**Product**

A floor-standing automated blood-typing analyzer that runs gel-card tests from sample tube to read result.

**Who needs it**

Hospital laboratories and blood banks that choose from our catalogue. Their staff now pipette, warm, spin and read cards by hand, and mix-ups follow.

**What it must do**

- Hold at least 80 sample tubes, 45 reagent vials, 350 cards, 15 l of working liquid and 15 l of liquid waste.
- Keep at least 40 cards at 37 °C, with heated parts never above 45 °C.
- Spin at least 20 cards at once, at 128 g at the gel.
- Let staff empty the waste during a run.
- Stop moving parts within reach when a loading place is opened; a spin may finish.
- Catch and signal leaks from any bulk liquid vessel.

**What it must fit**

- Cards 72 x 53 x 6.6 mm, 10 g, eight columns at 9 mm, sold in racks of 25 (208 x 75 mm).
- Tubes from 13 x 75 to 16 x 100 mm; vials 18 mm across, 55 mm high.
- 230 V mains, 1 kW. Liquid lines work at 2 bar.

**Limits**

- Body within 1,200 mm wide, 800 mm deep, 2,000 mm high. Operator controls may overhang the front by 350 mm.
- Passes a 900 mm doorway with the controls off.
- At most 420 kg, moved into place without lifting gear.
- A person may lean with 500 N on the controls or against a side.
- IEC 61010-1, 61010-2-020 and 61010-2-101.

**Making it**

- 250 a year.
- We are an instrument maker with a sheet-metal and light machining shop.
- We can't machine a large frame after it is welded.
- Our deburring drum takes small pieces only; large edges are dressed by hand.

**Design reasoning**

**Two jobs, too wide for one floor**

Liquids and cards need different tools. The loading places set the width: two reagent drawers of 156 mm and four sample drawers of 104 mm make 728 mm, and four card drawers make 890 mm. Side by side that is 1,618 mm, against 1,200 allowed. So I stack them: a pipetting robot on the upper floor, a card robot on the middle floor, liquids in the base and electronics in the roof.

The capacity follows. Eight racks of 12 hold 96 tubes, two drawers of 27 hold 54 vials, and 16 packs of 25 hold 400 cards. Four canisters of 10 l take liquid and liquid waste.

**Getting a card from one floor to the other**

The decks lie 526 mm apart. A card robot that reached through would need a slide longer than that, standing in the pipettor's way when up. Fixed incubators would also need a separate hoist. Instead, four lifts are the incubators: each carries an aluminium block with 12 slots, so 48 cards stay warm while they travel 450 mm.

A block weighs 0.64 kg. Its 20 W heater needs 0.64 x 900 x 17 / 20 = 490 s from 20 to 37 °C, before losses. A thermostat limits it to 45 °C.

The moving load is about 1.4 kg, or 14 N. A 0.8 N·m motor on an 8 mm lead at half efficiency gives 2π x 0.8 / 0.008 x 0.5 = 314 N. A brake holds the lift without power.

**Straight beams on a crooked weldment**

A full-height welded frame would put its distortion into the rails, and we can't machine it afterwards. So only the base is welded, from 40 mm steel tube. Above it stand two side frames of 10 mm aluminium, drilled and reamed in a jig. Decks and beams are doweled between them and set the width. The weldment is 6 mm narrower, and slotted shims fill the gap.

**Two robots from one kit**

A bridge held at one end would turn 0.02 mm of play over a 30 mm carriage body into 0.3 mm at 475 mm. Each bridge therefore runs on two rails, under beams of 40 x 30 mm. At worst, with the head right back, a beam takes 70 N at mid-span and bends 70 x 1000³ / (48 x 69,000 x 90,000) = 0.23 mm.

- **X:** bridge and head weigh about 7 kg. Reaching 0.6 m/s in 0.2 s takes 21 N plus drag. A 1.2 N·m stepper at 60 mm a turn gives 126 N at most, and is rated at 60 N.
- **Y:** a 4 kg head needs 10 N plus drag to reach 0.5 m/s in 0.2 s. The motor gives 86 N at most, 40 N rated.
- **Z:** the card clamp with its card weighs about 0.25 kg. On a 12 mm lead that back-drives with 2.5 x 12 / (2π) = 4.8 mN·m. The preloaded nut drags with 7 mN·m, so no brake is needed. The drive is rated at 12 N.
- **Jaws:** a spring closes them with 5 N on a card of 0.1 N, so a power cut drops nothing.

The two probes stand 18 mm apart, the pitch of the tubes and twice that of the columns. Both therefore serve tubes and cards without a spreading mechanism.

**Spinning cards that are loaded upright**

The clamp lowers cards upright, but the gel needs the pull along the column. A fixed rotor would need cards turned flat first. Mine has 12 hanging holders that swing out until lugs stop them at 90°. The gel then lies 117 mm out, where 990 rpm gives 128 g. Two rotors take 24 cards.

Each loaded rotor has about 0.01 kg·m². At 0.4 N·m it reaches speed in 0.01 x 104 / 0.4 = 2.6 s, before air drag. The centrifuges hang under the middle deck on rubber, and a 50 x 10 mm rib stiffens the deck before them.

**Keeping liquid away from current**

Pumps, valves and syringes stand on a stainless panel at the rear of the base, over a formed polypropylene tray. Sample and reagent trays have welded corners; the canister trays' sides, taller than the floor is wide, are welded on. The lifts' openings in the upper deck have kerbs, and boards on the decks have hoods. The two boards beside the pumps have none in the model yet, and need a splash cover before release.

Tubing rises at the right rear corner, and the main harness through notches near the middle of the back. Drag chains of 38 mm radius feed the robots. Local driver boards keep most motor leads short. The mains inlet sits in the back wall above the roof shelf, beside a fan and under a rubber boot; in the base a burst line could wet it.

**Who may open what**

Door, bowl and stop contacts drop two relays in series and cut every motor but the fans. A second pair listens to the ten card, reagent and sample drawers and cuts robots, lifts and the small drives on their boards, but not the centrifuges, so a spin runs on. The lower door stays locked while a rotor turns. Locks that hold on current would free it in a power cut while the rotor still coasts, so its two locks hold by permanent magnets. They are released from the screen once the rotors stand, and without power only with a hex key, through a hole in each side of the cabinet. The four card drawers stay locked just as long, since an arm through an open one reaches the shutters over the rotors: the controller neither frees them during a spin nor starts one before they are shut, and their hand levers lie behind the lower door.

The waste drawer isn't in that chain. A motorised flap holds used cards back while it is out.

**Pieces for 250 cabinets**

Drawer fronts run to 1,000 or more a year for most types and justify moulds: ABS, 2.5 mm walls, 1° of draft. Most covers are folded steel sheet; the canister trays are stainless. Decks and most plates are laser-cut aluminium, drilled afterwards. Flap, shutters and card seat are sintered nylon, which needs no tool. Cut edges of the large outer panels are broken 0.3 mm by hand.

Motors, rails, belts, slides, pumps, valves, optics and hinges are bought.

**Building and servicing**

1. Weld and coat the chassis; fit castors and fluids.
2. Bolt on the left frame. Lower in the middle deck, card gantry, upper deck and pipetting gantry, each pinned to it.
3. Draw up the right frame, pin it, and shim it to the chassis.
4. Add roof shelf, harness, tubing, fascias, doors, controls, drawers and covers.

For cleaning, the base drawers come off their slides and each bowl drops on four socket screws. A hand could undo thumb screws under a turning rotor, so cleaning takes a key.

**Check against the brief**

- **Capacity:** met: 96 tubes for 80, 54 vials for 45, 400 cards for 350, 20 l and 20 l for 15 l each.
- **Warm cards:** 48 for 40, met. Evenness at 37 °C and the 45 °C cut-out are to be tested.
- **Spin:** 24 cards for 20, at 128 g, met.
- **Emptying waste in a run:** met for liquid, which goes to the second waste canister meanwhile. For cards it is met only for short absences, until the chute is full. Opening a door or another drawer cuts the flap's motor too, and each held card loads the flap with 0.098 x tan 40° x 0.12 = 10 mN·m, so a self-locking worm drive holds it without power. Behind the flap the chute has 118 x 111 x 42 mm = 0.55 l, the volume of 22 cards, or 0.22 N·m; the drive is rated at 0.25 N·m. How many loose cards the chute takes has still to be worked out, and the model has no limit for them yet.
- **Stop on opening:** provided by the circuit; to be tested.
- **Leaks:** met, and signalled by a sensor in each tray. A split canister lets out 10 l. With sides and back of 90 mm its tray would hold 147 x 377 x 88.5 mm = 4.9 l; at 200 mm it holds 147 x 377 x 198.5 mm = 11.0 l, of which the canister's walls and the tray's brace take about 0.5 l. That leaves 10.5 l for a brimful 10.1 l. The slides' screws and the lower screws of the fronts lie under that liquid and are set in sealant.
- **Cards, tubes, vials:** they fit. Vials stand in 18.5 mm pockets, and the racks' spring tongues take tubes of 13 to 16 mm. The reader's slot is 7.4 mm, so a card much over 6.6 mm will jam; the card makers must still be asked whether their tolerance stays within that 0.8 mm. Needle aim at the columns is to be tested.
- **Power:** the rails are fused for 35 A at 24 V, 840 W. That stays under 1 kW if the supply is at least 84% efficient; to be tested.
- **2 bar:** the wash pump relieves at 3 bar and the pressure sensor reads to 4; tightness to be tested.
- **Size:** met: 1,045 mm over screw heads, about 730 mm deep with handles, 1,750 mm high, within 1,200 x 800 x 2,000 mm. The controls overhang 290 mm, or 312 mm tilted level, of the 350 mm allowed.
- **Doorway:** met, at about 730 mm for 900 mm.
- **Mass:** 356 kg by design, against 420 kg; the pieces may add up to 386 kg, to be weighed. Four castors carry 600 kg, so it rolls into place without lifting gear.
- **Lean on the controls:** the hinges hold; the upper deck's sag is to be tested. At one corner of the nose it puts about 2.1 kN on one hinge, rated at 3 kN. On its levelling feet the cabinet is tipped with 500 x 0.42 = 210 N·m, against about 760.
- **Lean on a side:** 875 N·m against 1,600, so it won't tip. Sway is to be tested, and so is the strength of the 5 mm acrylic panels where the frame leaves them open behind.
- **Standards:** to be tested, above all whether the 1.5 mm bowl contains a broken holder.

One compromise remains. The roof electronics lie on the pipettor's beams. With shelf and cover they put about 180 N on the rear one and bend it 5 x 180 x 1000³ / (384 x 69,000 x 90,000) = 0.4 mm, which teaching must take out.

design.py (build123d, millimetres) builds the pieces and their assembly, and ends with product, the parts list, where each made piece names the folder of its shop programs. Its other words: bodies: what moves as one, the first standing still; joins: how the copies of a body hold; joints: a tree, each at 0 in the pose drawn; stops: copies that meet at the end of a range; loops: pins that close a linkage; couples: gears, screws, belts and cables; cables: drawn only; order: each copy with the way it comes from, and how far; show: about six seconds of the product at work; yearly: how many are made in a year; spec: the ratings, loads, sizes and flows of such a product; drives: what moves each axis; tools: tool points with their payload. Part 1 of 7:

FILE: design.py
"""Floor-standing blood-typing analyzer for gel cards: a pipetting robot on the upper floor, a card robot on the
middle floor, four heated lifts between them, two centrifuges under the middle deck, and the liquids in the base.

The pieces of one module (drawer, gantry, head, lift, centrifuge, door, console) have that module's datum as their origin.
"""

import copy
import math
from collections import Counter, defaultdict
from contextlib import contextmanager

from build123d import *


RIGHT, LEFT, BACK, FORE, UP, DOWN = (1, 0, 0), (-1, 0, 0), (0, 1, 0), (0, -1, 0), (0, 0, 1), (0, 0, -1)
BOTH = (-1, 1)
CUT = Mode.SUBTRACT

# ---------------------------------------------------------------- sizes

# Cabinet
WIDTH, DEPTH, HEIGHT = 1040, 700, 1750
SIDE, FRONT = WIDTH / 2, -DEPTH / 2
INNER, PLATE = 500, 10  # half the room between the side frames; thickness of frames and decks
OUTER = INNER + PLATE
SKIN, THIN = 2, 1.5  # sheet of fascias and brackets; of trays and covers
EDGE_BREAK = 0.3  # on the cut edges of the outer panels and bars, which are too large to tumble
FACE = OUTER + SKIN  # half the width of fascias, doors and roof
FRAME_FRONT, FRAME_BACK, DECK_FRONT = -326, 346, FRONT + SKIN + 0.5  # the decks back the fascias against a push
FRAME_LOW, FRAME_TOP = 398, 1746
MIDDLE_Z, UPPER_Z, SHELF_Z = 520, 1046, 1482  # tops of the decks and of the roof shelf, which lies on the upper gantry
OPENING = 445  # half the width of windows, key strips and the row of card drawers
FASCIA_LAP, FASCIA_SCREW_Y = -305, -315
LOWER_FASCIA, UPPER_FASCIA = (450, 618), (937, 1217)
LOWER_STRIP, UPPER_STRIP = (486, 524), (1010, 1046)
ROOF_EDGE, ROOF_RADIUS = 1702, 10
PANEL_T, PANEL_HALF, PANEL_HOLE = 5, 348, 5.5  # the holes leave the acrylic room to grow
PANELS = {"Lower": ((448, 934), (500, 920)), "Upper": ((936, 1748), (955, 1672, 1699))}  # from and to; heights of the screws
PANEL_SCREW_Y = (-295, 315)
TIE, TIE_AT = 20, (-290, 1655)
DUCT_X, DUCT_W, DUCT_DEEP = -55, 120, 26
HARNESS_AT, HARNESS_W, TUBING_AT, TUBING_HOLE = (-80, 333), 56, (465, 290), 30  # ways through the decks
DECK_NOTCH, SHELF_NOTCH = HARNESS_AT[1] - 11, HARNESS_AT[1] - 22
FAN_X, FAN_Z, FAN, FAN_HOLES = (-230, 40), 1575, 120, 105
DATA_X, DATA_Z, BULKHEAD = 190, {"Network socket": (1560,), "USB socket": (1600, 1640)}, (20, 26, 28)  # thread, head and length
LAMP_AT = (OPENING, 1720)
KEY_THREAD = 12
DOWEL, DOWEL_PRESS, DOWEL_SLIP = (6, 20), 5.98, 6.02  # ISO 2338, tight in the side frames
DECK_REST_Y, BEAM_REST_Y = (-283, 288), -15
RIB, RIB_Y = (850, 50), -204  # under the middle deck, before the centrifuges

# Base
FLOOR_Z, FLOOR_T, FLOOR_HALF, FLOOR_FRONT = 54, 6, 516, -325
FLOOR_TOP = FLOOR_Z + FLOOR_T
TUBE, TUBE_WALL, SILL_H, CORNER_T = 40, 5, 60, 5
FRAME_SHIM = (25, 3)  # each is chosen to fill what the weldment leaves, from 0 to 6
POST_X, POST_Y = INNER - FRAME_SHIM[1] - TUBE / 2, (-301, FRAME_BACK - TUBE / 2)
POST_L, SIDE_RAIL_L, CROSS_RAIL_L = FRAME_LOW - FLOOR_TOP, POST_Y[1] - POST_Y[0] + TUBE, 2 * POST_X - TUBE
RAIL_Y, RAIL_Z = sum(POST_Y) / 2, FRAME_LOW + TUBE / 2
BASE_FRONT = (-2, 374)  # above the floor plate
BASE_PITCH, BASE_TOP, BASE_ROUND = 160, 446, 12
BASE_X = [BASE_PITCH * k for k in range(-2, 3)]
CORNER_W = 118
CORNER_X = SIDE - CORNER_W / 2
GRIP_W, GRIP_Z, GRIP_DEEP = 104, (310, 342), 19
CASTOR_X, CASTOR_Y, CASTOR_WHEEL, CASTOR_HOLES = 470, (-282, 235), 44, 46
HOOD_W, HOOD_L, HOOD_H = 67, 76, 46
FOOT_X, FOOT_BEHIND, LEVELLER = 485, 60, (8, 60, 40, 21)  # levelling feet behind the castors: thread, stud, base and its height
INLET_AT = (-319, 1575)  # in the back wall, beside a fan and over the roof shelf, where no liquid runs

# Drawers: y from the back of the moulded front, z from the deck
WALL, FRONT_DEEP, DRAFT = 2.5, FRAME_FRONT - FRONT, math.tan(math.radians(1))
COVE, BOSS_ROOT, SHUT_OFF = WALL / 2, 0.6, math.tan(math.radians(3))  # a moulding's inside corners, the roots of its bosses and ribs, and the lean where a mould's halves shut on each other
SLIDE_W, SLIDE_H, HEAVY_H = 22, 12, 16
SLIDES = {  # length, travel, width, height; the runner's width and height
    "Slide": (350, 290, SLIDE_W, SLIDE_H, 14, 7),
    "Long slide": (450, 390, SLIDE_W, SLIDE_H, 14, 7),
    "Heavy slide": (450, 390, 36, HEAVY_H, 24, 10),
}
TRACK_HOLES, RUNNER_HOLES = (110, 320), (12, 267, 340)
TRAY_L, TRAY_FLOOR, BASE_FLOOR = 350, SLIDE_H + THIN, HEAVY_H + THIN
CARD_PITCH = OPENING / 2
CARD_X = [CARD_PITCH * (k - 1.5) for k in range(4)]
UPPER_ROW, REAGENT_W, SAMPLE_W = -398, 156, 104
REAGENT_X = [UPPER_ROW + REAGENT_W * (k + 0.5) for k in range(2)]
SAMPLE_X = [UPPER_ROW + 2 * REAGENT_W + SAMPLE_W * (k + 0.5) for k in range(4)]
SAMPLE_OUT = (150, 110, 0, 0)
DRAWERS = {  # front: width, z from and to; tray: width, length, heights of sides, front and back; x of the slides; the front's bosses
    "Base": dict(front=(BASE_PITCH - 4, *BASE_FRONT), tray=(150, 380, 200, 250, 200), slides=(-45, 45), holes=(12, 340), bosses=(55, (110, 245))),
    "Card": dict(front=(CARD_PITCH - 2.5, 7, 98.5), tray=(212, TRAY_L, 30, 66, 24), slides=(-50, 50), holes=(12, 267), bosses=(85, (42, 68))),
    "Reagent": dict(front=(REAGENT_W - 2, 4, 169), tray=(150, TRAY_L, 50, 120, 30), slides=(-45, 45), holes=(12, 340), bosses=(55, (70, 110))),
    "Sample": dict(front=(SAMPLE_W - 2, 4, 169), tray=(98, TRAY_L, 35, 120, 30), slides=(-40, 40), holes=(12, 340), bosses=(30, (70, 110))),
}
BRACES = {"Base": (60, 120), "Reagent": (30, 80), "Sample": (22, 55)}  # z of the lower edge, length of the gussets
WET, WELD_GAP, TRAY_SENSOR_Y = {"Reagent": "Corner weld", "Sample": "Corner weld"}, 0.3, 355  # these trays hold a spill, as the base trays do; the screws of all are sealed
CANISTER_Y, CANISTER_H, BIN_H, PROBE_NECK = 176, 265, 250, (-45, 20)  # the level probe's neck: y and diameter
CARD_W, CARD_H, CARD_T, COLUMN_PITCH = 72, 53, 6.6, 9  # eight-column gel card
PACK_PITCH = 84
CARD_ROWS = [57 + PACK_PITCH * k for k in range(4)]
PINS, PIN_H = {"Card": 8, "Sample": 13.4}, 8  # they locate packs and racks where the robots look for them
TUBE_D, TUBE_L, TUBE_PITCH, TUBE_SEAT = 13, 100, 2 * COLUMN_PITCH, 6  # the racks take tubes from 13 x 75 to 16 x 100 (ISO 6710)
RACK_L, RACK_W, RACK_H, RACK_POST, POST_H, RACK_FLOOR, RACK_RIM = 278, 26, 40, 49, 99, 2, 8
TONGUE_X, TONGUE_W, TONGUE_NOSE, TONGUE_V, TONGUE_GRIP = (5.8, 9, 11.4), 8.6, 33, 20, TUBE_D + 0.1  # spring tongues: x of nose, inner and outer face; width at the root
TONGUE_TURN, PILLAR, PILLAR_AT = 50, 3.6, (7.5, 9)  # the tongues stand aslant, so that both readers see the tube right down to the rim
TUBE_Y = [group + TUBE_PITCH * (k - 1.5) for group in (-2 * RACK_POST, 0, 2 * RACK_POST) for k in range(4)]
RACK_X, RACK_Y, RACK_POST_W = 19, 203, 18
VIAL_D, VIAL_PITCH, ROW_PITCH, HOLDER_W, HOLDER_H = 18, 40, 24, 110, 20  # the barcode fork's legs pass between the columns
STILL_Y, STILL_ROWS, STIRRED_Y, STIRRED_ROWS = 158, 5, 276, 4
ORBIT, SHAKER_Z, JOURNAL_X, GUIDE_Y = 3, TRAY_FLOOR + 30, VIAL_PITCH / 2, ROW_PITCH
JOURNALS = [(JOURNAL_X, 0), (-JOURNAL_X, -GUIDE_Y), (-JOURNAL_X, GUIDE_Y)]  # the driven eccentric, then the two that follow it
VIAL_POCKET, BEARING = (VIAL_D + 0.5, HOLDER_H - 4), (15, 17.9, 24, 5)  # diameter and depth; sealed ball bearing 6802: bore, inner ring, outside, width
JOURNAL_BORES = [(BEARING[2] - 0.05, BEARING[3]), (21, BEARING[3] + 1), (15.5, HOLDER_H)]  # from the holder's underside: seat, room for the inner ring, and for the stem
ECCENTRIC, ECCENTRIC_BORE = [(22, 6), (17, 1), (BEARING[0] + 0.01, BEARING[3]), (14, HOLDER_H - 2)], 5.02  # collar, shoulder, seat and stem: diameter and length
BEARING_LEAD, CIRCLIP_GROOVE, CIRCLIP_Z = 1, (13.4, 1.1), HOLDER_H + 0.3  # DIN 471 14 x 1, over the holder
GUIDE_PIN, GUIDE_RELIEF = [(12, 3), (ECCENTRIC_BORE - 0.07, 17), (4, 8)], (3, 1.6)  # collar, greased axle and M4 stud

# Loading table, from the upper deck
TABLE_X, TABLE_W, TABLE_Y, TABLE_TOP, TABLE_OUT = -250, 358, (FRONT, 30), -43, 220  # shut, its front stands proud as a grip
TABLE_FRONT = (390, 20, 65)
TABLE_SLIDE_Z, HANGER = -68, (30, 80, 4)
HANGER_X = TABLE_W / 2 + SLIDE_H + HANGER[2]
GUARD_Y, GUARD_TOP = (FRONT + SKIN, 36), -24  # the box that the table runs in

# Console: y up its slope, z square to its top
CONSOLE_AT, SLOPE = (200, FRONT, 1028), 25
CONSOLE_W, CONSOLE_L, CONSOLE_H, NOSE = 490, 305, 65, 15
SCREEN_W, SCREEN_L, SCREEN_Y, SCREEN_DEEP, VESA = 310, 250, -155, 43, 100
ARM_X, CONSOLE_PIVOT, ARM_BRACKET = 235, (-18, -16), ((-346, -235), 42)
TILT_BARREL, TILT_PIN, TILT_EYE, TILT_PLAY = 18, 12, 13, 0.03  # barrel and pin sit in reamed holes of bracket and arm, and carry a lean; the eye's outer radius
SCREEN_LEAD_Z = 1005
HEEL_Y, HEEL_NECK = (-290, -276, -262), (984, 1021)  # each arm's heel: where it rises, where it bears under the upper deck, and z of its neck

# Doors: from the pivot, hanging toward -z
PIVOT_Y, DOOR_HEEL = FRONT + 12, 13
STILE, GLASS_T, GLASS_HALF, GLASS_GROOVE, TAPE = (70, 20, 3), 4, 467, 10, (25, 1)
DOORS = {"Upper": dict(pivot=1686, drop=448, turn=0, swing=90, switch=1400, sides=(1,)), "Lower": dict(pivot=636, drop=280, turn=180, swing=85, switch=770, sides=BOTH)}
HANDLE_H, HANDLE_NOSE, HANDLE_LIP = 18, 20, 12
PULL, PULL_Z = (160, 25, 6), 1 - HANDLE_H  # the lower door's grip under the console: length, legs and wall of its angle
DOOR_LOCK, LOCK_PLATE = (16, 53, 32), (24, 4, 32)  # one at the head of each stile of the lower door
LOCK_KEY = (37, 6)  # where a hex key releases a door lock from outside: y on the lock, and the hole in the side frame
DOOR_LOCK_AT = (INNER, FRONT + STILE[2] + LOCK_PLATE[1], 899)
LEAF_HOLES = (30, 60)

# Gantries, from the underside of their beams
BEAM_W, BEAM_H, BEAM_Y = 40, 30, (-255, 95)
CARD_GANTRY_Z, PIPETTE_GANTRY_Z = 916, SHELF_Z - SKIN - BEAM_H
RISER = (32, 35, 20)  # between each X carriage and its bridge, so that the heads' motors pass under the rails; a bridge's and a head's z = 0 lies that much lower
FEED_X, FEED_HOLE = (-220, -188), 14  # the leads' and the tubes' way through the rear beam
END_W, END_T = 60, 6
X_TRAVEL, Y_TRAVEL = {"Card": (-483, 387), "Pipette": (-483, 367)}, (-277, 198)
X_BELT_Y, X_PULLEYS = -80, (-478, 470)
BRIDGE, BRIDGE_Y, BRIDGE_TOP, X_CARRIAGE = (50, 80, 6), (-325, 236), -16, 24  # the bridge's x = 0 is its inner face
BRIDGE_UNDER = BRIDGE_TOP - BRIDGE[2]
Y_BELT_X, Y_PULLEYS, Y_RAIL_Z = 22, (-302, 225), -72
PIPETTE_POSE, CARD_POSE = (300, -187), (-380, -150)
RAILS = {  # miniature ball rails: width, height, hole pitch, counterbore; carriage: top, gap, width, length, holes along and across
    15: dict(w=15, h=10, pitch=40, sink=4.5, top=16, gap=4, wide=32, long=42, along=20, across=25),
    9: dict(w=9, h=6.5, pitch=20, sink=3.5, top=10, gap=2, wide=20, long=29, along=10, across=15),
}
RAIL_CUTS = {"X": (15, 994, 13), "Y": (15, 520, 20), "Lift": (15, 500, 10), "Probe": (9, 206, 13), "Clamp": (9, 231, 5.5)}  # size, length, first hole
Y_RAIL_START = -300
MOTORS = {  # NEMA frames: side, length with encoder or brake, bolt square, screw, pilot, shaft and its length
    "X": dict(side=56.4, long=64, square=47.1, screw=5, pilot=38.1, shaft=6.35, out=24),
    "Y": dict(side=42.3, long=58, square=31, screw=3, pilot=22, shaft=5, out=24),
    "Lift": dict(side=42.3, long=95, square=31, screw=3, pilot=22, shaft=8, out=540),
    "Probe": dict(side=28, long=50, square=23, screw=2.5, pilot=22, shaft=6, out=217),
    "Clamp": dict(side=28, long=50, square=23, screw=2.5, pilot=22, shaft=6, out=225),
    "Shaker": dict(side=42.3, long=26, square=31, screw=3, pilot=22, shaft=5, out=20),
    "Flap": dict(side=28, long=28, square=23, screw=2.5, pilot=22, shaft=5, out=20),
}
BELTS = {  # 20-tooth pulleys: pitch, diameter over the teeth, belt width, belt's back, flange
    "X": dict(pitch=3, od=18.34, wide=9, back=1.3, flange=22),
    "Y": dict(pitch=2, od=12.22, wide=6, back=1, flange=16),
}
TEETH, PULLEY_LIFT, PULLEY_HUB, CLAMP_OFFSET = 20, 7, 7, 7
BELT_LIFT = PULLEY_LIFT + PULLEY_HUB + 1.5  # from the motor's face to the belt's edge
POST_TOP, POST_HEAD, POST_THROAT = 30, (30, 66), 13
IDLER_THROW, IDLER_SHANK = 1.5, (5, 12)  # an idler's stud is eccentric: it is turned to tension the belt, and locked by its nut

# Drag chains: the X chain lies on its side in a trough before the rear beam, the Y chain upright in a trough under the bridge
CHAIN_W, CHAIN_H, CHAIN_INSIDE, CHAIN_R, CHAIN_PITCH, CHAIN_LINKS = 22, 15, (15, 10.5), 38, 20, {"X": 29, "Y": 18}
CHAIN_END, CHAIN_END_HOLES, CHAIN_END_FLOOR = 24, 12, 2
X_TROUGH, X_TROUGH_FRONT, X_MOUTHS = 960, -22, (-20, 40)  # x where the chain leaves its fixed end, and its end on the bridge
X_TROUGH_WEB = BEAM_Y[1] - BEAM_W / 2 - THIN
X_CHAIN_Y, X_CHAIN_Z = X_TROUGH_WEB - 6 - CHAIN_H / 2, THIN + CHAIN_W / 2 + 0.5  # of the fixed run
CHAIN_POST = (30, 10, 60)
Y_CHAIN_X, Y_CHAIN_Z = 3, -108  # of the moving run
Y_CHAINS = {"Card": dict(nose=1, trough=67.5, down=-105), "Pipette": dict(nose=-1, trough=-146.5, down=25)}  # which way the loop looks; y of the trough's middle, and where the lines come down
Y_TROUGH, Y_STRAPS, Y_STRAP_W, Y_STRAP_Z, Y_MOUTHS = 290, 214, 16, (-36, -88), (117, 10)  # the mouths lie behind the trough's middle and the head's
Y_TROUGH_FLOOR = Y_CHAIN_Z - 2 * CHAIN_R - CHAIN_H / 2
CARRIER = (20, 25, 4)

# Heads: x from the bridge's inner face, y from the carriage's middle
HEAD_X, HEAD_TOP, MOTOR_PLATE_T, SCREW_X, Z_LEAD = (16, 24), -48, 4, 62, 12
HEADS = {"Pipette": dict(y=(-45, 49), low=-256, slides=(2, 32, -28), kind="Probe"), "Card": dict(y=(-28, 37), low=-289, slides=(0,), kind="Clamp")}
BOARD_PLATE, HEAD_BOARD_AT = (100, 110, 4), (63, -120)  # the plate's outer x, height and thickness; x and z of the board on it
Z_RAIL_TOP, Z_CARRIAGE = -50, -70
SLIDER, SLIDER_X, SLIDER_TOP, SLIDER_W = (62, 28, 3), 34, -54, 28  # of steel, for the top sensors to see
SLIDER_UNDER = SLIDER_TOP - SLIDER[2]
PROBE_Y = sum(HEADS["Pipette"]["slides"][:2]) / 2  # the barcode fork hangs before the probes, and so reaches the foremost tubes
TOP_SENSOR, TOP_SENSOR_AT, MOTOR_PLATE_X = (5, 25), (81, SLIDER_TOP + 0.8), 88  # it sees the slider when that is right up
TOP_SENSOR_Y = {"Pipette": (13.5, 42, -38), "Card": (-10,)}
PROBE_X, PROBE_D, PROBE_BORE, PROBE_Z, PROBE_BEVEL = 90, 2, 1, (-238, -30), 45
PROBE_STROKE, BARCODE_STROKE, CLAMP_STROKE, JAW_STROKE = 170, 100, 195, 5
FOOT_T, WASH_BLOCK, WASH_PORTS, PROBE_SEAL = 5, ((-10, 15), 28, 26), (4.5, 13), (4.5, 2.5)  # the block's x from the probes, its length and height; z of inlets and outlets
FORK_X, FORK_W, FORK_L, FORK_REACH, FORK_Y = 100, 48, 200, 90, (-44, 2)  # FORK_REACH is the long leg of the fork's slider
TUBE_READER, PRISM, OPTICS_Z = (30, 12, 11), (10, 45), -177  # both stand upright: each fan of 70 degrees is 55 long at the tube, after a way of 39.5
FORK_MIDDLE, READ_Y = sum(FORK_Y) / 2, FORK_Y[1] - PRISM[0] / 2
ARM_T, GRIPPER, GRIPPER_Z, FINGER_T = 3, (16, 44, 40), -218, 3
PINION_D, CARD_LINE = 5, SLIDER_X + SLIDER[2] + ARM_T + GRIPPER[0] / 2
FINGERTIP, FINGER_PAST = -245, 1.5  # each finger would close that far past the card's end

# Lifts, from the lead screw on the middle deck
LIFT_X, LIFT_Y, LIFT_STROKE, LIFT_LEAD = [208 * (k - 1.5) for k in range(4)], 250, 450, 8
COLUMN_W, COLUMN_Y, COLUMN_L = 60, 39, UPPER_Z - PLATE - MIDDLE_Z
LIFT_RAIL_START, LIFT_CARRIAGE, BUSH_SEAT = 15, 42, 10
LEAD_HOLES, HEATER_LEAD_Y = [(x + 42, 288) for x in LIFT_X], 30  # through the deck; from the incubator's middle
BRACKET, BRACKET_W, BRACKET_Z = (120, 55, 6), 120, 8
FLAG = ((17, 47), 16, 1)  # steel, on the bracket's back, for the home sensor to see: x, height, thickness
BRACKET_Y, SEAT_Z = COLUMN_Y - RAILS[15]["top"], BRACKET_Z + BRACKET[2]
INCUBATOR_Y, BLOCK, SLOT_W, SLOT_DEEP, SLOT_LEAD, SLOT_PITCH, SLOTS = -78, (152, 75, 50), 8.4, 44, 1.2, 12.5, 12  # the slots take a card up to its chambers' rim
LIFT_OPENING, KERB = (BLOCK[0] + 20, (INCUBATOR_Y - BLOCK[1] / 2 - 8, -12)), (6, 2, 1.5)  # in the upper deck; its kerb's height, lap and lining
JACKET_WALL, HEATER_T = 3, 1.5
JACKET_COVE, JACKET_CORNER = JACKET_WALL / 2, 2  # inside radii round the floor and up the corners
JACKET_H = JACKET_WALL + HEATER_T + BLOCK[2]
BLOCK_Z = SEAT_Z + JACKET_WALL + HEATER_T
CLAMP_MAGNET, MAGNET_LIFT, COMB_STROKE = (30, 20, 24), 25, 3
PLUNGER_AT = (52, -24, SEAT_Z + MAGNET_LIFT + CLAMP_MAGNET[2] / 2)
TOOTH_W, TOOTH_L, TOOTH_NOSE, TOOTH_BEND = 1.5, 66, 1.5, 1.1  # a tooth of the comb presses its card with 1 N

# Under the middle deck
WINDOW_Y, WINDOW_W, WINDOW_L, READER_Y = 74, 30, 92, LIFT_Y + INCUBATOR_Y
SPIN_X, SPIN_RADIUS, STATIONS = (-250, 250), 90, 12  # 990 rpm gives 128 g at the gel, 117 mm out
COVER_R, COVER_T, EAR_R = 174, 6, 185
DAMPER_T, DAMPER_D, DAMPER_NECK, SLEEVE_D, MOUNT_WASHER = 4, 18, 12, 8, (5.3, 15, 1)  # each ear lies between two rubber bushes on a steel sleeve
SHUTTER_ARM, SHUTTER_Z, SHUTTER_LAP, SHUTTER_MAGNET = 32, 13, 4, (26, 30, 15)  # hinge beside the window; the solenoid's side, length and the y of its face
BOWL_R, BOWL_DEEP, BOWL_ROUND, BOWL_LIP, BOWL_DRAIN = 157, 112, 20, 3 + THIN, 10
SPIN_MOTOR, SPIN_SHAFT, SPIN_LEAD = (86, 32), 10, (45, 55)
PIVOT_Z, TRUNNION, TRUNNION_OUT = -42, 5, 11
ROTOR_R, ROTOR_T, ROTOR_SLOT, ROTOR_ROOT, GROOVE = 100, 8, 13.4, 43, TRUNNION + 0.2
GROOVE_L, GROOVE_ROUND, ROTOR_TOP = 2 * TRUNNION_OUT + 4, 1.6, PIVOT_Z + GROOVE / 2
ROTOR_BORE, HUB_BORE = 20, SPIN_SHAFT + 0.02
END_WASHER = (6.4, 17, 3)
HUB = [(ROTOR_BORE - 0.04, 7), (50, 6), (24, 12)]  # spigot, flange and boss, from the top down
POCKET, POCKET_WALL, POCKET_COVE, POCKET_CORNER = (74.4, 8.8, 45), 2, 1, 1.2
LUG_X, LUG_Z, LUG_OUT = (GROOVE / 2 - ROTOR_T - 3, GROOVE / 2 - ROTOR_T), (-9, -6), 9  # the holder's lugs meet the rotor's underside at 90 degrees
READER_X, READER_HALF, READER_DEEP, LENS_Z = (-30, 135), 48, 85, -42
SEAT, SEAT_SLOT, SEAT_SILL, SEAT_VIEW, SEAT_LEAD = (16, 82, 56), (CARD_T + 0.8, CARD_W + 1, 40), 21, 67, (2.5, 5)  # the camera looks over the sill, between two end guides
CHUTE_HALF, CHUTE_SLOPE, CHUTE_RUN, CHUTE_START, CHUTE_FRONT = 22, 40, 165, (46, -62), -92
FLAP_AT, FLAP_L, FLAP_SET_X, FLAP_SWING = (-72, -24), 126, 8, 70  # the throat under its hub is 97, a card's diagonal 89
WORM = (32, 9)  # the flap's stepper hangs across a worm gear: its length, and how far before the flap's axis it stands

# Dilution well, fluids and electronics
WELL_AT, WELL, WELL_LEG, CUP, WELL_PORTS = (400, -20), (40, 90, 35), 30, (15, 22), (29, 7)
CUP_DRAIN, DRAIN_VALVE = (2, 5), (14, 35)  # the drain's bore and its x; the valve's diameter and length
FLUID_AT, FLUID_HALF, FLUID_H = (0, 150, FLOOR_TOP), 410, 300
MANIFOLD, MANIFOLD_Z, GALLERY, VALVE_X = (140, 30, 60), 160, 6.8, [20 * k for k in range(-2, 3)]
SYRINGE_X, PUMP_X, SELECTOR_X, SYRINGE_STROKE = (170, 260), (-150, -230), (-280, 360, 320), 30
HOSE, PIPE, CLOT_Z = 3.2, 4, 55  # tubing of the dosing lines; of pumps, selectors and drains
FITTINGS = {"Tube": (5, 10), "Feed": (8, 16), "Probe": (4, 4)}  # thread and its length
DRIP, DRIP_AT, DRIP_T, DRIP_RIM = (740, 144, 16), (20, 75), 1.6, 6  # DRIP_T is the wall as it comes off the tool
BASIN, BASIN_T, BASIN_AT, BASIN_SENSOR, SPILLWAY = (126, 170, 12), 1.8, (408, -38), (0, -52), (5, 2)  # a spillway's width and depth
BOARDS, BOARD_T, BOARD_EDGE, BOARD_LIFT = {"Axis": (100, 70), "Power": (140, 130)}, 1.6, 5, 6
SOCKETS = {  # middles of the sockets: first the axis board's, then the power board's
    "trunk in": (-43.5, 13), "trunk on": (-43.5, -5), "outputs": (-22, -31), "inputs": (10, -31), "encoders": (29, -31), "analogue": (44.5, 12),
    **{f"motor {k}": (18 * k - 27, 30.3) for k in range(4)},
    "supply": (-62, -38), "computer": (62, 0), "watch": (28, -58), "fan 0": (-22, -58), "fan 1": (-10, -58), "lamp": (50, -58),
    "stop key": (63, -18), "upper door": (63, -29), "lower door": (63, -40), "start key": (63, -51), "drawers": (63, 26),
    **{f"trunk {k}": (20.5 * place - 52, 56) for place, k in enumerate((5, 0, 1, 2, 3, 4))},
}
LEAD_HOLE, READER_LEAD_X = 12, 95  # each such hole has a bush
BOARD_HOOD = dict(high=112, wall=-50, narrow=(-42, 32), wide=(-54, 54), widens=-8, back=36, gate=((-24, 21), 50), foot=13)  # from a deck board's middle; it is narrow where the lifts pass
SHELF_HALF, SHELF_FRONT, SHELF_LIP, SHELF_POST_X = 436, -330, 50, (-405, 80, 405)
BOX_X, BOX_Y, BOX_H = (-345, 150), (-250, 316), 200
COMPUTER, COMPUTER_AT = (226, 300, 195), (283, -95)
SUPPLY, SUPPLY_AT = (127, 295, 41), (-230, 120)
MAINS, FLEX, CLIP_T, CLIP_REACH, SHIM, WASHER_T = 8, 6, 1.2, 12, 1.5, 0.5  # mains lead; the heads' and the lifts' leads
CLIP_LIFT, LOOP_Z = 5, 8  # a lift's lead hangs in a loop of four diameters' radius: its upper clip's spacer, and the loop's lowest point
LAMP_SLOT = 7  # in each end of a light bar

# ---------------------------------------------------------------- features

AXES = {"x": (Plane.YZ, 1, RIGHT), "y": (Plane.XZ, -1, BACK), "z": (Plane.XY, 1, UP)}
PITCH = {2.5: 0.45, 3: 0.5, 4: 0.7, 5: 0.8, 6: 1, 8: 1.25, 12: 1}
CLEARANCE = {2.5: 2.9, 3: 3.4, 3.5: 3.9, 4: 4.5, 5: 5.5, 6: 6.6}
CLINCH = {3: (4.2, 6.3, 1.5), 4: (5.4, 7.9, 2)}  # self-clinching nuts: hole, body and its height
SCREW_KINDS = {"Cap": "ISO4762 M", "Button": "ISO7380 M", "Countersunk": "ISO10642 M", "Set": "ISO4026 M", "Tapping": "TAPPING "}
KEYS = {"Cap": {2.5: 2, 3: 2.5, 4: 3, 5: 4, 6: 5}, "Button": {2.5: 1.5, 3: 2, 4: 2.5, 5: 3, 6: 4}, "Countersunk": {3: 2}, "Set": {3: 1.5, 4: 2}}
CAP_HEAD, BUTTON_HEAD = {2.5: 4.5, 3: 5.5, 4: 7, 5: 8.5, 6: 10}, {2.5: 4.7, 3: 5.7, 4: 7.6, 5: 9.5, 6: 10.5}
STANDING = (Align.CENTER, Align.CENTER, Align.MIN)


def about(middle, size):
    return middle - size / 2, middle + size / 2


def facing(point, way):
    """A place at the point whose z looks along the way."""
    return Location(Plane(point, z_dir=way))


def section(axis, at):
    plane, sign, _ = AXES[axis]
    return plane.offset(sign * at)


def block(x, y, z, mode=Mode.ADD):
    """A box between two x, two y and two z."""
    with Locations(tuple(sum(span) / 2 for span in (x, y, z))):
        Box(*(abs(b - a) for a, b in (x, y, z)), mode=mode)


def rod(d, points, way, length, mode=Mode.ADD):
    """A cylinder from each of the points along the way."""
    with Locations(*[facing(p, way) for p in points]):
        Cylinder(d / 2, length, align=STANDING, mode=mode)


def prism(axis, span, corners, mode=Mode.ADD):
    """An outline across the axis, extruded over the span. A corner's third number rounds it."""
    with BuildPart() as solid:
        with BuildSketch(section(axis, min(span))) as outline:
            Polygon(*[c[:2] for c in corners], align=None)
            for u, v, radius in (c for c in corners if len(c) == 3):
                fillet(outline.vertices().sort_by_distance((u, v, 0))[0], radius)
        extrude(amount=abs(span[1] - span[0]), dir=AXES[axis][2])
    add(solid.part, mode=mode)


def rounded(u, v, radius):
    """The corners of a rectangle with round corners."""
    return [(u[0], v[0], radius), (u[1], v[0], radius), (u[1], v[1], radius), (u[0], v[1], radius)]


def folded(axis, span, path, t):
    """A strip of sheet bent at right angles. One face follows the path, with the metal on its left.
    The inside radius is t, or a corner's third number."""
    points = [Vector(*p[:2]) for p in path]
    ways = [(b - a).normalized() for a, b in zip(points, points[1:])]
    lefts = [Vector(-w.Y, w.X) * t for w in ways]
    near, far = [path[0]], [tuple(points[0] + lefts[0])[:2]]
    for k, corner in enumerate(path[1:-1], 1):
        inside = corner[2] if len(corner) == 3 else t
        radii = (inside + t, inside) if ways[k - 1].cross(ways[k]).Z > 0 else (inside, inside + t)
        near.append((*corner[:2], radii[0]))
        far.append((*tuple(points[k] + lefts[k - 1] + lefts[k])[:2], radii[1]))
    prism(axis, span, [*near, path[-1], tuple(points[-1] + lefts[-1])[:2], *far[::-1]])


def inset(span, by):
    return span[0] + by, span[1] - by


def relief(t):
    """How far a flange stops short of the corner where it meets another."""
    return 2 * t + 1


def pan(x, y, z, t, side, front, back, closed=False):
    """A sheet tray with its underside at z and four rims of those heights. Closed, the rims run on to meet at their inner edges, for welding."""
    folded("y", inset(y, relief(t)), [(x[0], z + side), (x[0], z), (x[1], z), (x[1], z + side)], t)
    folded("x", inset(x, relief(t)), [(y[0], z + front), (y[0], z), (y[1], z), (y[1], z + back)], t)
    if closed:
        low, top = z + relief(t), z + min(side, front, back)
        for s in (0, 1):
            block((x[s], inset(x, t)[s]), inset(y, t + WELD_GAP), (low, top))
            block(inset(x, t + WELD_GAP), (y[s], inset(y, t)[s]), (low, top))


def break_edges(sheet, t, size):
    """Chamfers the outline and the openings of a sheet piece on both its faces. Round holes lie under screws and keys, and stay as cut."""
    rims = Counter(edge for face in sheet.faces() if 2 * face.area > t * sum(e.length for e in face.edges()) for edge in face.edges())
    if size:
        chamfer([edge for edge, faces in rims.items() if faces == 1 and not edge.is_closed], size)


def break_ends(bar, size):
    """Chamfers both sawn ends of a bar that lies along x."""
    ends = bar.faces().sort_by(Axis.X)
    if size:
        chamfer(ends[0].edges() + ends[-1].edges(), size)


def angle(x, y, wall):
    """The corners of an angle section whose outer corner is (x[0], y[0])."""
    u, v = x[0] + math.copysign(wall, x[1] - x[0]), y[0] + math.copysign(wall, y[1] - y[0])
    return [(x[0], y[0]), (x[1], y[0]), (x[1], v), (u, v), (u, y[1]), (x[0], y[1])]


def drafted(w, l, z, radius, mode=Mode.ADD, draft=DRAFT, end=0):
    """A round-cornered block, w by l at z[0], that narrows by the mould's draft toward z[1], where its edges have the radius end."""
    less = abs(z[1] - z[0]) * draft
    with BuildPart() as solid:
        for at, by in ((z[0], 0), (z[1], less)):
            with BuildSketch(Plane.XY.offset(at)):
                RectangleRounded(w - 2 * by, l - 2 * by, radius)
        loft(ruled=True)
        if end:
            fillet(solid.edges().group_by(Axis.Z)[-1 if z[1] > z[0] else 0], end)
    add(solid.part, mode=mode)


def peg(d, points, way, length, mode=Mode.ADD):
    """A round boss or cored hole that narrows by the mould's draft along the way."""
    with Locations(*[facing(p, way) for p in points]):
        Cone(d / 2, d / 2 - length * DRAFT, length, align=STANDING, mode=mode)


def grid(x, y, z):
    """Every point with one of those x, y and z."""
    x, y, z = ([v] if isinstance(v, (int, float)) else v for v in (x, y, z))
    return [(a, b, c) for a in x for b in y for c in z]


def ring(radius, count, z, start=0):
    turns = [math.radians(start + 360 * k / count) for k in range(count)]
    return [(radius * math.cos(t), radius * math.sin(t), z) for t in turns]


class Screws:
    """A row of like screws. Each enters its thread at one of the mouths, along the way, and clamps a grip of that thickness."""

    def __init__(self, kind, d, length, mouths, way, grip):
        self.kind, self.d, self.length, self.grip = kind, d, length, grip
        self.places = [facing(p, -Vector(way)) for p in mouths]

    def at(self, *places):
        """The row, once in each of the places."""
        row = copy.copy(self)
        row.places = [a * b for a in places for b in self.places]
        return row

    def within(self, place):
        """The row as a piece that stands at the place sees it."""
        return self.at(place.inverse())

    def both_sides(self):
        row = copy.copy(self)
        flip = lambda v: (-v.X, v.Y, v.Z)
        row.places = self.places + [facing(flip(p.position), flip(p.z_axis.direction)) for p in self.places]
        return row

    def of_side(self, side):
        row = self.both_sides()
        row.places = [p for p in row.places if p.position.X * side > 0]
        return row


def clear(*rows):
    """Clearance holes for the rows' screws."""
    for row in rows:
        with Locations(*row.places):
            Cylinder(CLEARANCE[row.d] / 2, row.grip, align=STANDING, mode=CUT)
        if row.kind == "Countersunk":
            sink = 1.12 * row.d
            with Locations(*[p * Pos(0, 0, row.grip - sink) for p in row.places]):
                Cone(0, sink, sink, align=STANDING, mode=CUT)


def tap(*rows, through=0):
    """Tapped holes for the rows' screws: through that thickness, or blind with the tap drill's run-on."""
    for row in rows:
        pitch = PITCH[row.d]
        depth = through or row.length - row.grip + 2 * pitch
        with Locations(*[p * Rot(180, 0, 0) for p in row.places]):
            Cylinder(row.d / 2, depth, align=STANDING, mode=CUT)
            if not through:
                Cylinder((row.d - pitch) / 2, depth + 2 * pitch, align=STANDING, mode=CUT)


def clinch(*rows, through):
    """Holes in sheet for the rows' self-clinching nuts."""
    for row in rows:
        with Locations(*[p * Rot(180, 0, 0) for p in row.places]):
            Cylinder(CLINCH[row.d][0] / 2, through, align=STANDING, mode=CUT)


def ports(fitting, points, way):
    """Tapped ports for those fittings, deeper than their threads."""
    d, length = FITTINGS[fitting]
    rod(d, points, way, length + 1.5, CUT)


def thread(male, d, start, end, pitch=None):
    return {"male": male, "d": d, "pitch": pitch or PITCH[d], "from": list(start), "to": list(end)}


def threads(*rows, through=0):
    """The tapped holes of a bought unit, for its entry in the list of pieces."""
    return [thread(False, r.d, p.position, (p * Pos(0, 0, -(through or r.length - r.grip + 2 * PITCH[r.d]))).position) for r in rows for p in r.places]


def make_screw(kind, d, length):
    with BuildPart() as screw:
        rod(d, [(0, 0, 0)], DOWN, length - (0.8 * d if kind == "Tapping" else 0))
        top = 0
        if kind == "Cap":
            top = d
            Cylinder(CAP_HEAD[d] / 2, top, align=STANDING)
        elif kind == "Button":
            top = 0.55 * d
            Cone(BUTTON_HEAD[d] / 2, 0.55 * d, top, align=STANDING)
        elif kind == "Countersunk":
            with Locations(Rot(180, 0, 0)):
                Cone(1.12 * d, d / 2, 0.62 * d, align=STANDING)
        elif kind == "Tapping":
            Cylinder(0.94 * d, 0.75 * d, align=STANDING)
            with Locations(facing((0, 0, 0.8 * d - length), DOWN)):
                Cone(d / 2, 0.1 * d, 0.8 * d, align=STANDING)
            for arms in ((d, 0.25 * d), (0.25 * d, d)):
                block(about(0, arms[0]), about(0, arms[1]), (0.3 * d, d), CUT)
        if kind in KEYS:
            with BuildSketch(Plane.XY.offset(top)):
                RegularPolygon(KEYS[kind][d] / 2, 6, major_radius=False)
            extrude(amount=-0.45 * d, mode=CUT)
    return screw.part


def make_washer(bore, outside, length):
    with BuildPart() as washer:
        rod(outside, [(0, 0, 0)], UP, length)
        rod(bore, [(0, 0, 0)], UP, length, CUT)
    return washer.part


def make_spacer(d, length):
    """Plain sleeve for a screw of that size."""
    return make_washer(d + 0.2, 2 * d, length)


def make_dowel():
    with BuildPart() as dowel:
        rod(DOWEL[0], [(0, 0, 0)], UP, DOWEL[1])
        chamfer(dowel.edges().filter_by(GeomType.CIRCLE), 0.6)
    return dowel.part


def make_frame_shim():
    """Slotted, to be dropped over a screw that is in already."""
    side, t = FRAME_SHIM
    with BuildPart() as shim:
        prism("x", (0, t), rounded(about(0, side), about(0, side), 2))
        rod(6, [(0, 0, 0)], RIGHT, t, CUT)
        block((0, t), (-3, 3), (-side, 0), CUT)
    return shim.part


# ---------------------------------------------------------------- where the modules stand, and their screws

HOME = Location()
FLOOR, MIDDLE, UPPER, SHELF = (Pos(0, 0, z) for z in (FLOOR_TOP, MIDDLE_Z, UPPER_Z, SHELF_Z))
FRAME = Pos(INNER, 0, FRAME_LOW)
FRAMES = [Pos(-OUTER, 0, FRAME_LOW), FRAME]
SIDE_RAILS = [Pos(s * POST_X, RAIL_Y, RAIL_Z) * Rot(0, 0, 90 - 90 * s) for s in BOTH]
POSTS = [Pos(s * POST_X, y, FLOOR_TOP) for s in BOTH for y in POST_Y]
CASTORS = [Pos(s * CASTOR_X, y, FLOOR_Z) for s in BOTH for y in CASTOR_Y]
FEET = grid((-FOOT_X, FOOT_X), [y + FOOT_BEHIND for y in CASTOR_Y], 0)
CORNERS = [Pos(s * CORNER_X, FRAME_FRONT, FLOOR_TOP) for s in BOTH]
BAYS = {kind: [Pos(x, FRAME_FRONT, 0) for x in row] for kind, row in zip(DRAWERS, (BASE_X, CARD_X, REAGENT_X, SAMPLE_X))}
LIFTS = [Pos(x, LIFT_Y, 0) for x in LIFT_X]
CENTRIFUGES = [Pos(x, WINDOW_Y - SPIN_RADIUS, -PLATE - DAMPER_T - COVER_T) for x in SPIN_X]
SHUTTERS = [Pos(x - s * SHUTTER_ARM, WINDOW_Y, SHUTTER_Z) for s, x in zip(BOTH, SPIN_X)]
READER, CHUTE = Pos(0, READER_Y, -PLATE), Pos(0, WINDOW_Y, -PLATE)
GANTRIES = [Pos(0, 0, z) for z in (CARD_GANTRY_Z, PIPETTE_GANTRY_Z)]
BEAMS = [Pos(0, y, 0) for y in BEAM_Y]
HUNG = Pos(0, 0, -RISER[2])
CONSOLE = Pos(CONSOLE_AT) * Rot(SLOPE, 0, 0)
PIVOTS = {name: Pos(0, PIVOT_Y, door["pivot"]) * Rot(0, door["turn"], 0) for name, door in DOORS.items()}
TABLE = Pos(TABLE_X, 0, 0)
FLUID, BACK_WALL = Pos(FLUID_AT), Pos(0, FRAME_BACK, FRAME_LOW)
MIDDLE_BOARDS, POWER_BOARD = [Pos(x, 308, 0) for x in (-208, 0, 208)], Pos(0, 200, 0)
UPPER_BOARDS = MIDDLE_BOARDS[::2]


def seat(origin, along, up):
    """The place of a rail, sensor or board: x runs along, z stands off its seat."""
    return Location(Plane(origin, x_dir=along, z_dir=up))


def on_side(side, point):
    """A place on the right of the cabinet, or the same turned over on its left."""
    return Pos(side * point[0], *point[1:]) * Rot(0, 90 - 90 * side, 0)


def rail_holes(name):
    size, length, first = RAIL_CUTS[name]
    pitch = RAILS[size]["pitch"]
    return [first + pitch * k for k in range(int((length - first - 4) // pitch) + 1)]


def rail_screws(name, length):
    rail = RAILS[RAIL_CUTS[name][0]]
    holes = rail_holes(name)
    return Screws("Cap", 3, length, grid([*holes[1:-2:2], holes[-1]] if name == "X" else holes[::2], 0, 0), DOWN, rail["h"] - rail["sink"])


def carriage_screws(size, grip, length, kind="Cap"):
    rail = RAILS[size]
    return Screws(kind, 3, length, grid(about(0, rail["along"]), about(0, rail["across"]), rail["top"]), DOWN, grip)


def motor_screws(name, grip, length, kind="Button"):
    motor = MOTORS[name]
    return Screws(kind, motor["screw"], length, grid(about(0, motor["square"]), about(0, motor["square"]), 0), DOWN, grip)


def board_screws(name, length):
    w, l = BOARDS[name]
    return Screws("Button", 3, length, grid(about(0, w - 2 * BOARD_EDGE), about(0, l - 2 * BOARD_EDGE), 0), DOWN, BOARD_LIFT + BOARD_T)


def track_screws(grip, length):
    return Screws("Button", 4, length, grid(0, TRACK_HOLES, 0), UP, grip)


def runner_screws(holes, high=SLIDE_H):
    return Screws("Button", 4, 6, grid(0, holes, high), DOWN, THIN)


def slides(kind):
    return [Pos(x, 0, 0) for x in DRAWERS[kind]["slides"]]


def slide_of(kind):
    """Every drawer brings its load right out from under the fascia, to be lifted off."""
    return "Heavy slide" if kind == "Base" else "Long slide"


def tray_screws(kind):
    return runner_screws(DRAWERS[kind]["holes"], SLIDES[slide_of(kind)][3]).at(*slides(kind))


def pin_places(kind):
    x, y = {"Card": ((-80, 80), [y - PACK_PITCH / 2 for y in CARD_ROWS]), "Sample": ((-RACK_X, RACK_X), about(RACK_Y, 2 * RACK_POST))}[kind]
    return [Pos(p) for p in grid(x, y, TRAY_FLOOR)]


def sensor_screws(lift):
    """For a sensor that stands that high on spacers."""
    return Screws("Button", 3, 16 if lift > 2 else 12, grid((-7, 7), 0, 0), DOWN, 6 + lift)


def front_screws(kind):
    x, z = DRAWERS[kind]["bosses"]
    length, grip = (16, 2 * THIN) if kind in BRACES else (13, THIN)
    return Screws("Tapping", 3.5, length, grid((-x, x), 0, z), FORE, grip)


def chain_screws(length, under=0):
    """For a drag chain's end bracket that stands that high over the thread; the chain leaves it at x = 0."""
    return Screws("Countersunk", 3, length, grid(about(-CHAIN_END / 2, CHAIN_END_HOLES), 0, -under), DOWN, CHAIN_END_FLOOR + under)


def belt_run(name):
    """From the pulleys' line to the middle of the belt's back."""
    return (BELTS[name]["od"] + BELTS[name]["back"]) / 2


SENSOR_SCREWS = sensor_screws(0)
PIN_SCREW = Screws("Button", 4, 6, [(0, 0, 0)], UP, THIN)
CLIP_SCREW = Screws("Button", 4, 8, [(CLIP_REACH, 0, 0)], DOWN, 2 * CLIP_T)
LAMP_SCREWS = Screws("Button", 3, 12, grid((-380, 380), 0, 0), DOWN, 6)
SCANNER_SCREWS = Screws("Button", 3, 16, grid((-10, 10), 0, 0), DOWN, 12)
LOCK_SCREWS = Screws("Button", 4, 12, grid((-19, 19), TRAY_L + 11, 0), DOWN, 4)
TRACK_SCREWS = {kind: (track_screws(FLOOR_T, 10) if kind == "Base" else track_screws(PLATE, 14)).at(*slides(kind)) for kind in DRAWERS}

# Base and frame
CASTOR_SCREWS = Screws("Button", 6, 12, grid(about(0, CASTOR_HOLES), about(0, CASTOR_HOLES), 0), UP, WALL + 4)
CORNER_SCREWS = Screws("Tapping", 3.5, 16, grid((-48, 48), 0, (50, 310)), FORE, CORNER_T)
POST_HOLES = (110, 350)
SIDE_COVER_SCREWS = Screws("Button", 4, 6, grid(509, (-200, 0, 150, 310), FLOOR_Z), UP, THIN)
SIDE_COVER_REAR_SCREWS = Screws("Button", 4, 8, grid(POST_X + 11, FRAME_BACK, POST_HOLES), FORE, THIN)
BASE_BACK_SCREWS = Screws("Button", 4, 8, grid(POST_X - 11, FRAME_BACK, POST_HOLES), FORE, THIN)
INLET_SCREWS = Screws("Button", 3, 8, grid(about(INLET_AT[0], 40), FRAME_BACK, INLET_AT[1]), FORE, THIN)
EARTH_SCREW = Screws("Cap", 4, 6, [(-420, 280, 0)], DOWN, 1)
BOND = seat((INLET_AT[0] - 16, FRAME_BACK, INLET_AT[1] - 55), RIGHT, FORE)  # the back wall's own earth stud, on bare metal
BOND_SCREW = Screws("Button", 4, 8, [(0, 0, 1)], UP, THIN + 1).at(BOND)
WASTE_SENSOR = seat((0, FRAME_FRONT + 360, 0), BACK, UP)  # sees the waste drawer's stainless tray 1.5 above it, and so lets the flap open
FRAME_SCREWS = Screws("Button", 5, 20, grid(INNER - FRAME_SHIM[1], [RAIL_Y + 125 * k for k in range(-2, 3)], RAIL_Z), LEFT, PLATE + FRAME_SHIM[1])
DECK_SCREWS = Screws("Button", 5, 20, grid(INNER, (-290, -60, 60, 300), -PLATE / 2), LEFT, PLATE)
BEAM_SCREWS = Screws("Button", 6, 20, grid(INNER, (-10, 10), BEAM_H / 2), LEFT, PLATE)
DECK_DOWEL, BEAM_DOWEL = (0, -PLATE / 2), (0, BEAM_H / 2)  # y and z of the pins that locate a deck or a beam
DECK_RESTS, BEAM_RESTS = [(y, -PLATE - DOWEL[0] / 2) for y in DECK_REST_Y], [(BEAM_REST_Y, -DOWEL[0] / 2)]  # and of those that it is set down on
RIB_SCREWS = Screws("Button", 5, 20, grid([CARD_PITCH / 2 * k for k in range(-3, 4)], RIB_Y, -PLATE), DOWN, PLATE)
TIE_SCREWS = Screws("Button", 6, 20, [(INNER, *TIE_AT)], LEFT, PLATE)
FASCIA_SCREWS = {name: Screws("Button", 4, 10, grid(OUTER, FASCIA_SCREW_Y, z), LEFT, SKIN) for name, z in (("Lower", (475, 585)), ("Upper", (975, 1090, 1195)))}
ROOF_SCREWS = Screws("Button", 4, 10, grid(OUTER, (-270, 0, 290), 1728), LEFT, SKIN)
PANEL_SCREWS = {name: Screws("Button", 4, 16, grid(OUTER, PANEL_SCREW_Y, z), LEFT, SIDE - OUTER) for name, (_, z) in PANELS.items()}
BACK_SCREWS = Screws("Button", 4, 10, grid(INNER + PLATE / 2, FRAME_BACK, (460, 760, 1100, 1400, 1720)), FORE, THIN)
DUCT_SCREWS = Screws("Button", 3, 6, grid(about(DUCT_X, DUCT_W + 20), FRAME_BACK, (1080, 1430)), FORE, THIN)
FAN_SCREWS = Screws("Button", 4, 10, grid(about(0, FAN_HOLES), 0, about(0, FAN_HOLES)), FORE, THIN)
FANS = [Pos(x, FRAME_BACK, FAN_Z) for x in FAN_X]

HINGE_SCREWS = Screws("Cap", 4, 12, grid(INNER, (32, 54), 0), RIGHT, 5)
LEAF_SCREWS = Screws("Button", 4, 8, grid(FACE - STILE[2], 0, [-z for z in LEAF_HOLES]), LEFT, STILE[2])
HINGE = Pos(INNER, 0, 0)
DOOR_SWITCHES = [seat((s * INNER, FRAME_FRONT + 13, door["switch"]), BACK, (-s, 0, 0)) for door in DOORS.values() for s in door["sides"]]
DOOR_LOCKS = [on_side(s, DOOR_LOCK_AT) for s in BOTH]
PULL_AT, PULL_SCREWS = Pos(-CONSOLE_AT[0], 0, PULL_Z), Screws("Button", 3, 20, grid((-60, 0, 60), 0, PULL[2] / 2), FORE, 13)
DOOR_LOCK_SCREWS = Screws("Button", 4, 20, grid(0, (29, 45), 0), RIGHT, DOOR_LOCK[0] - 4)
LOWER_KEYS = [(x - CARD_PITCH / 2 + 42, 506) for x in CARD_X]
UPPER_KEYS = [(x - w / 2 + 22, 1026) for x, w in zip([*REAGENT_X, SAMPLE_X[0]], (REAGENT_W, REAGENT_W, SAMPLE_W))]
POWER_KEYS = [(376, 1076), (420, 1076)]
LIGHT_BARS = {"Upper deck": seat((0, 312, -PLATE), RIGHT, DOWN), "Shelf": seat((0, 300, -SKIN), RIGHT, DOWN)}

# Table and console
TABLE_SLIDES = [seat((s * (TABLE_W / 2 + SLIDE_H), FRAME_FRONT, TABLE_SLIDE_Z), (0, 0, s), (-s, 0, 0)) for s in BOTH]
TABLE_TRACK_SCREWS, TABLE_RUNNER_SCREWS = track_screws(HANGER[2] + THIN, 10), runner_screws((12, 340))
HANGER_SCREWS = Screws("Cap", 5, 10, grid(HANGER_X - 19, (-290, -150, -40), -PLATE), UP, HANGER[2])
TABLE_FRONT_SCREWS = Screws("Button", 4, 12, grid((-140, 0, 140), TABLE_Y[0], TABLE_TOP - 28), FORE, THIN)
ARMS = [Pos(s * ARM_X, 0, 0) for s in BOTH]
LEAF_X, TILT_LEAF_X = FACE - STILE[2] - INNER, 7  # from a hinge's seat to the face of its leaf
TILT_X = ARM_X - PLATE / 2 - TILT_LEAF_X
TILT = Pos((CONSOLE * Pos(0, *CONSOLE_PIVOT)).position)
TILT_LEAF = Pos(0, *CONSOLE_PIVOT) * Rot(-90, 0, 0)
ARM_BRACKETS = [Pos(CONSOLE_AT[0] + s * (TILT_X - HINGE_SCREWS.grip - PLATE / 2), 0, UPPER_Z - PLATE) for s in BOTH]
ARM_SCREWS = Screws("Cap", 5, 50, grid(0, (-317, -284), 0), UP, ARM_BRACKET[1])
STRAP_SCREWS = Screws("Cap", 4, 12, grid(-HINGE_SCREWS.grip, (32, 54), 0), LEFT, HINGE_SCREWS.grip)  # they take only the hinge's friction
TILT_SCREWS = STRAP_SCREWS.at(Pos(TILT_X, 0, 0)).both_sides().at(TILT)
TILT_LEAF_SCREWS = Screws("Button", 4, 16, grid(TILT_X + TILT_LEAF_X, 0, [-z for z in LEAF_HOLES]), LEFT, PLATE).at(TILT_LEAF)
CONSOLE_SCREWS = Screws("Button", 4, 12, grid(0, (-270, -170, -70), 2 * SKIN - CONSOLE_H), UP, 2 * SKIN)
NOSE_SCREWS = Screws("Button", 4, 10, grid((-180, 0, 180), -CONSOLE_L, -42), FORE, SKIN)
VESA_SCREWS = Screws("Button", 4, 30, grid(about(0, VESA), about(SCREEN_Y, VESA), -SCREEN_DEEP), UP, CONSOLE_H - SCREEN_DEEP)  # VESA 100

# Gantries
X_RAIL = seat((-RAIL_CUTS["X"][1] / 2, 0, 0), RIGHT, DOWN)
X_RAIL_SCREWS = rail_screws("X", 12).at(X_RAIL)
BUFFERS = [X_RAIL * Pos(rail_holes("X")[k], 0, 0) * Rot(0, 0, turn) for k, turn in ((0, 180), (-2, 0))]
BUFFER_SCREW = Screws("Countersunk", 3, 16, [(0, 0, 0)], DOWN, 11)  # flush: the heads' motors pass under it
END_SCREWS = Screws("Button", 5, 12, grid((INNER - 43, INNER - 27), 0, BEAM_H), DOWN, END_T).both_sides()
X_MOTOR = seat((X_PULLEYS[1], X_BELT_Y, BEAM_H + END_T), LEFT, DOWN)
X_MOTOR_SCREWS = Screws("Cap", 5, 10, grid(about(0, MOTORS["X"]["square"]), about(0, MOTORS["X"]["square"]), 0), UP, 5)
X_IDLER = seat((X_PULLEYS[0], X_BELT_Y, BEAM_H), RIGHT, DOWN)
X_POST_Y = X_BELT_Y + belt_run("X") + CLAMP_OFFSET
X_SENSOR = seat((-INNER + END_W - 12, X_POST_Y - 9, BEAM_H), RIGHT, DOWN)  # both home sensors see the belt's clamp
X_CARRIAGES = [seat((X_CARRIAGE, y, RISER[2]), RIGHT, DOWN) for y in BEAM_Y]
X_CARRIAGE_SCREWS = carriage_screws(15, RISER[2] + BRIDGE[2], 30)
POST_SCREWS = Screws("Button", 4, 12, grid((14, 34), X_POST_Y, BRIDGE_TOP), UP, BRIDGE[2])
X_CLAMP = Pos(sum(POST_HEAD) / 2, X_POST_Y, POST_TOP)
X_CLAMP_SCREWS = Screws("Button", 3, 16, grid((-9, 9), 0, 0), DOWN, 11)
Y_RAIL = seat((0, Y_RAIL_START, Y_RAIL_Z), BACK, RIGHT)
Y_RAIL_SCREWS = rail_screws("Y", 10).at(Y_RAIL)
Y_MOTOR = seat((Y_BELT_X, Y_PULLEYS[0], BRIDGE_TOP), FORE, DOWN)
Y_MOTOR_SCREWS = motor_screws("Y", BRIDGE[2], 10)
Y_IDLER = seat((Y_BELT_X, Y_PULLEYS[1], BRIDGE_UNDER), BACK, DOWN)
TROUGH_SCREWS = Screws("Button", 4, 8, grid((-380, -130, 130, 380), -BEAM_W / 2, BEAM_H / 2), BACK, THIN)
X_CHAIN_ENDS = [seat((X_MOUTHS[0], X_CHAIN_Y + CHAIN_H / 2, X_CHAIN_Z), RIGHT, FORE), seat((X_MOUTHS[1], X_CHAIN_Y - 2 * CHAIN_R - CHAIN_H / 2, X_CHAIN_Z + RISER[2]), RIGHT, BACK)]
X_ANCHOR_SCREWS, X_CHAIN_SCREWS = chain_screws(16, BOARD_LIFT + THIN).at(X_CHAIN_ENDS[0]), chain_screws(8).at(X_CHAIN_ENDS[1])
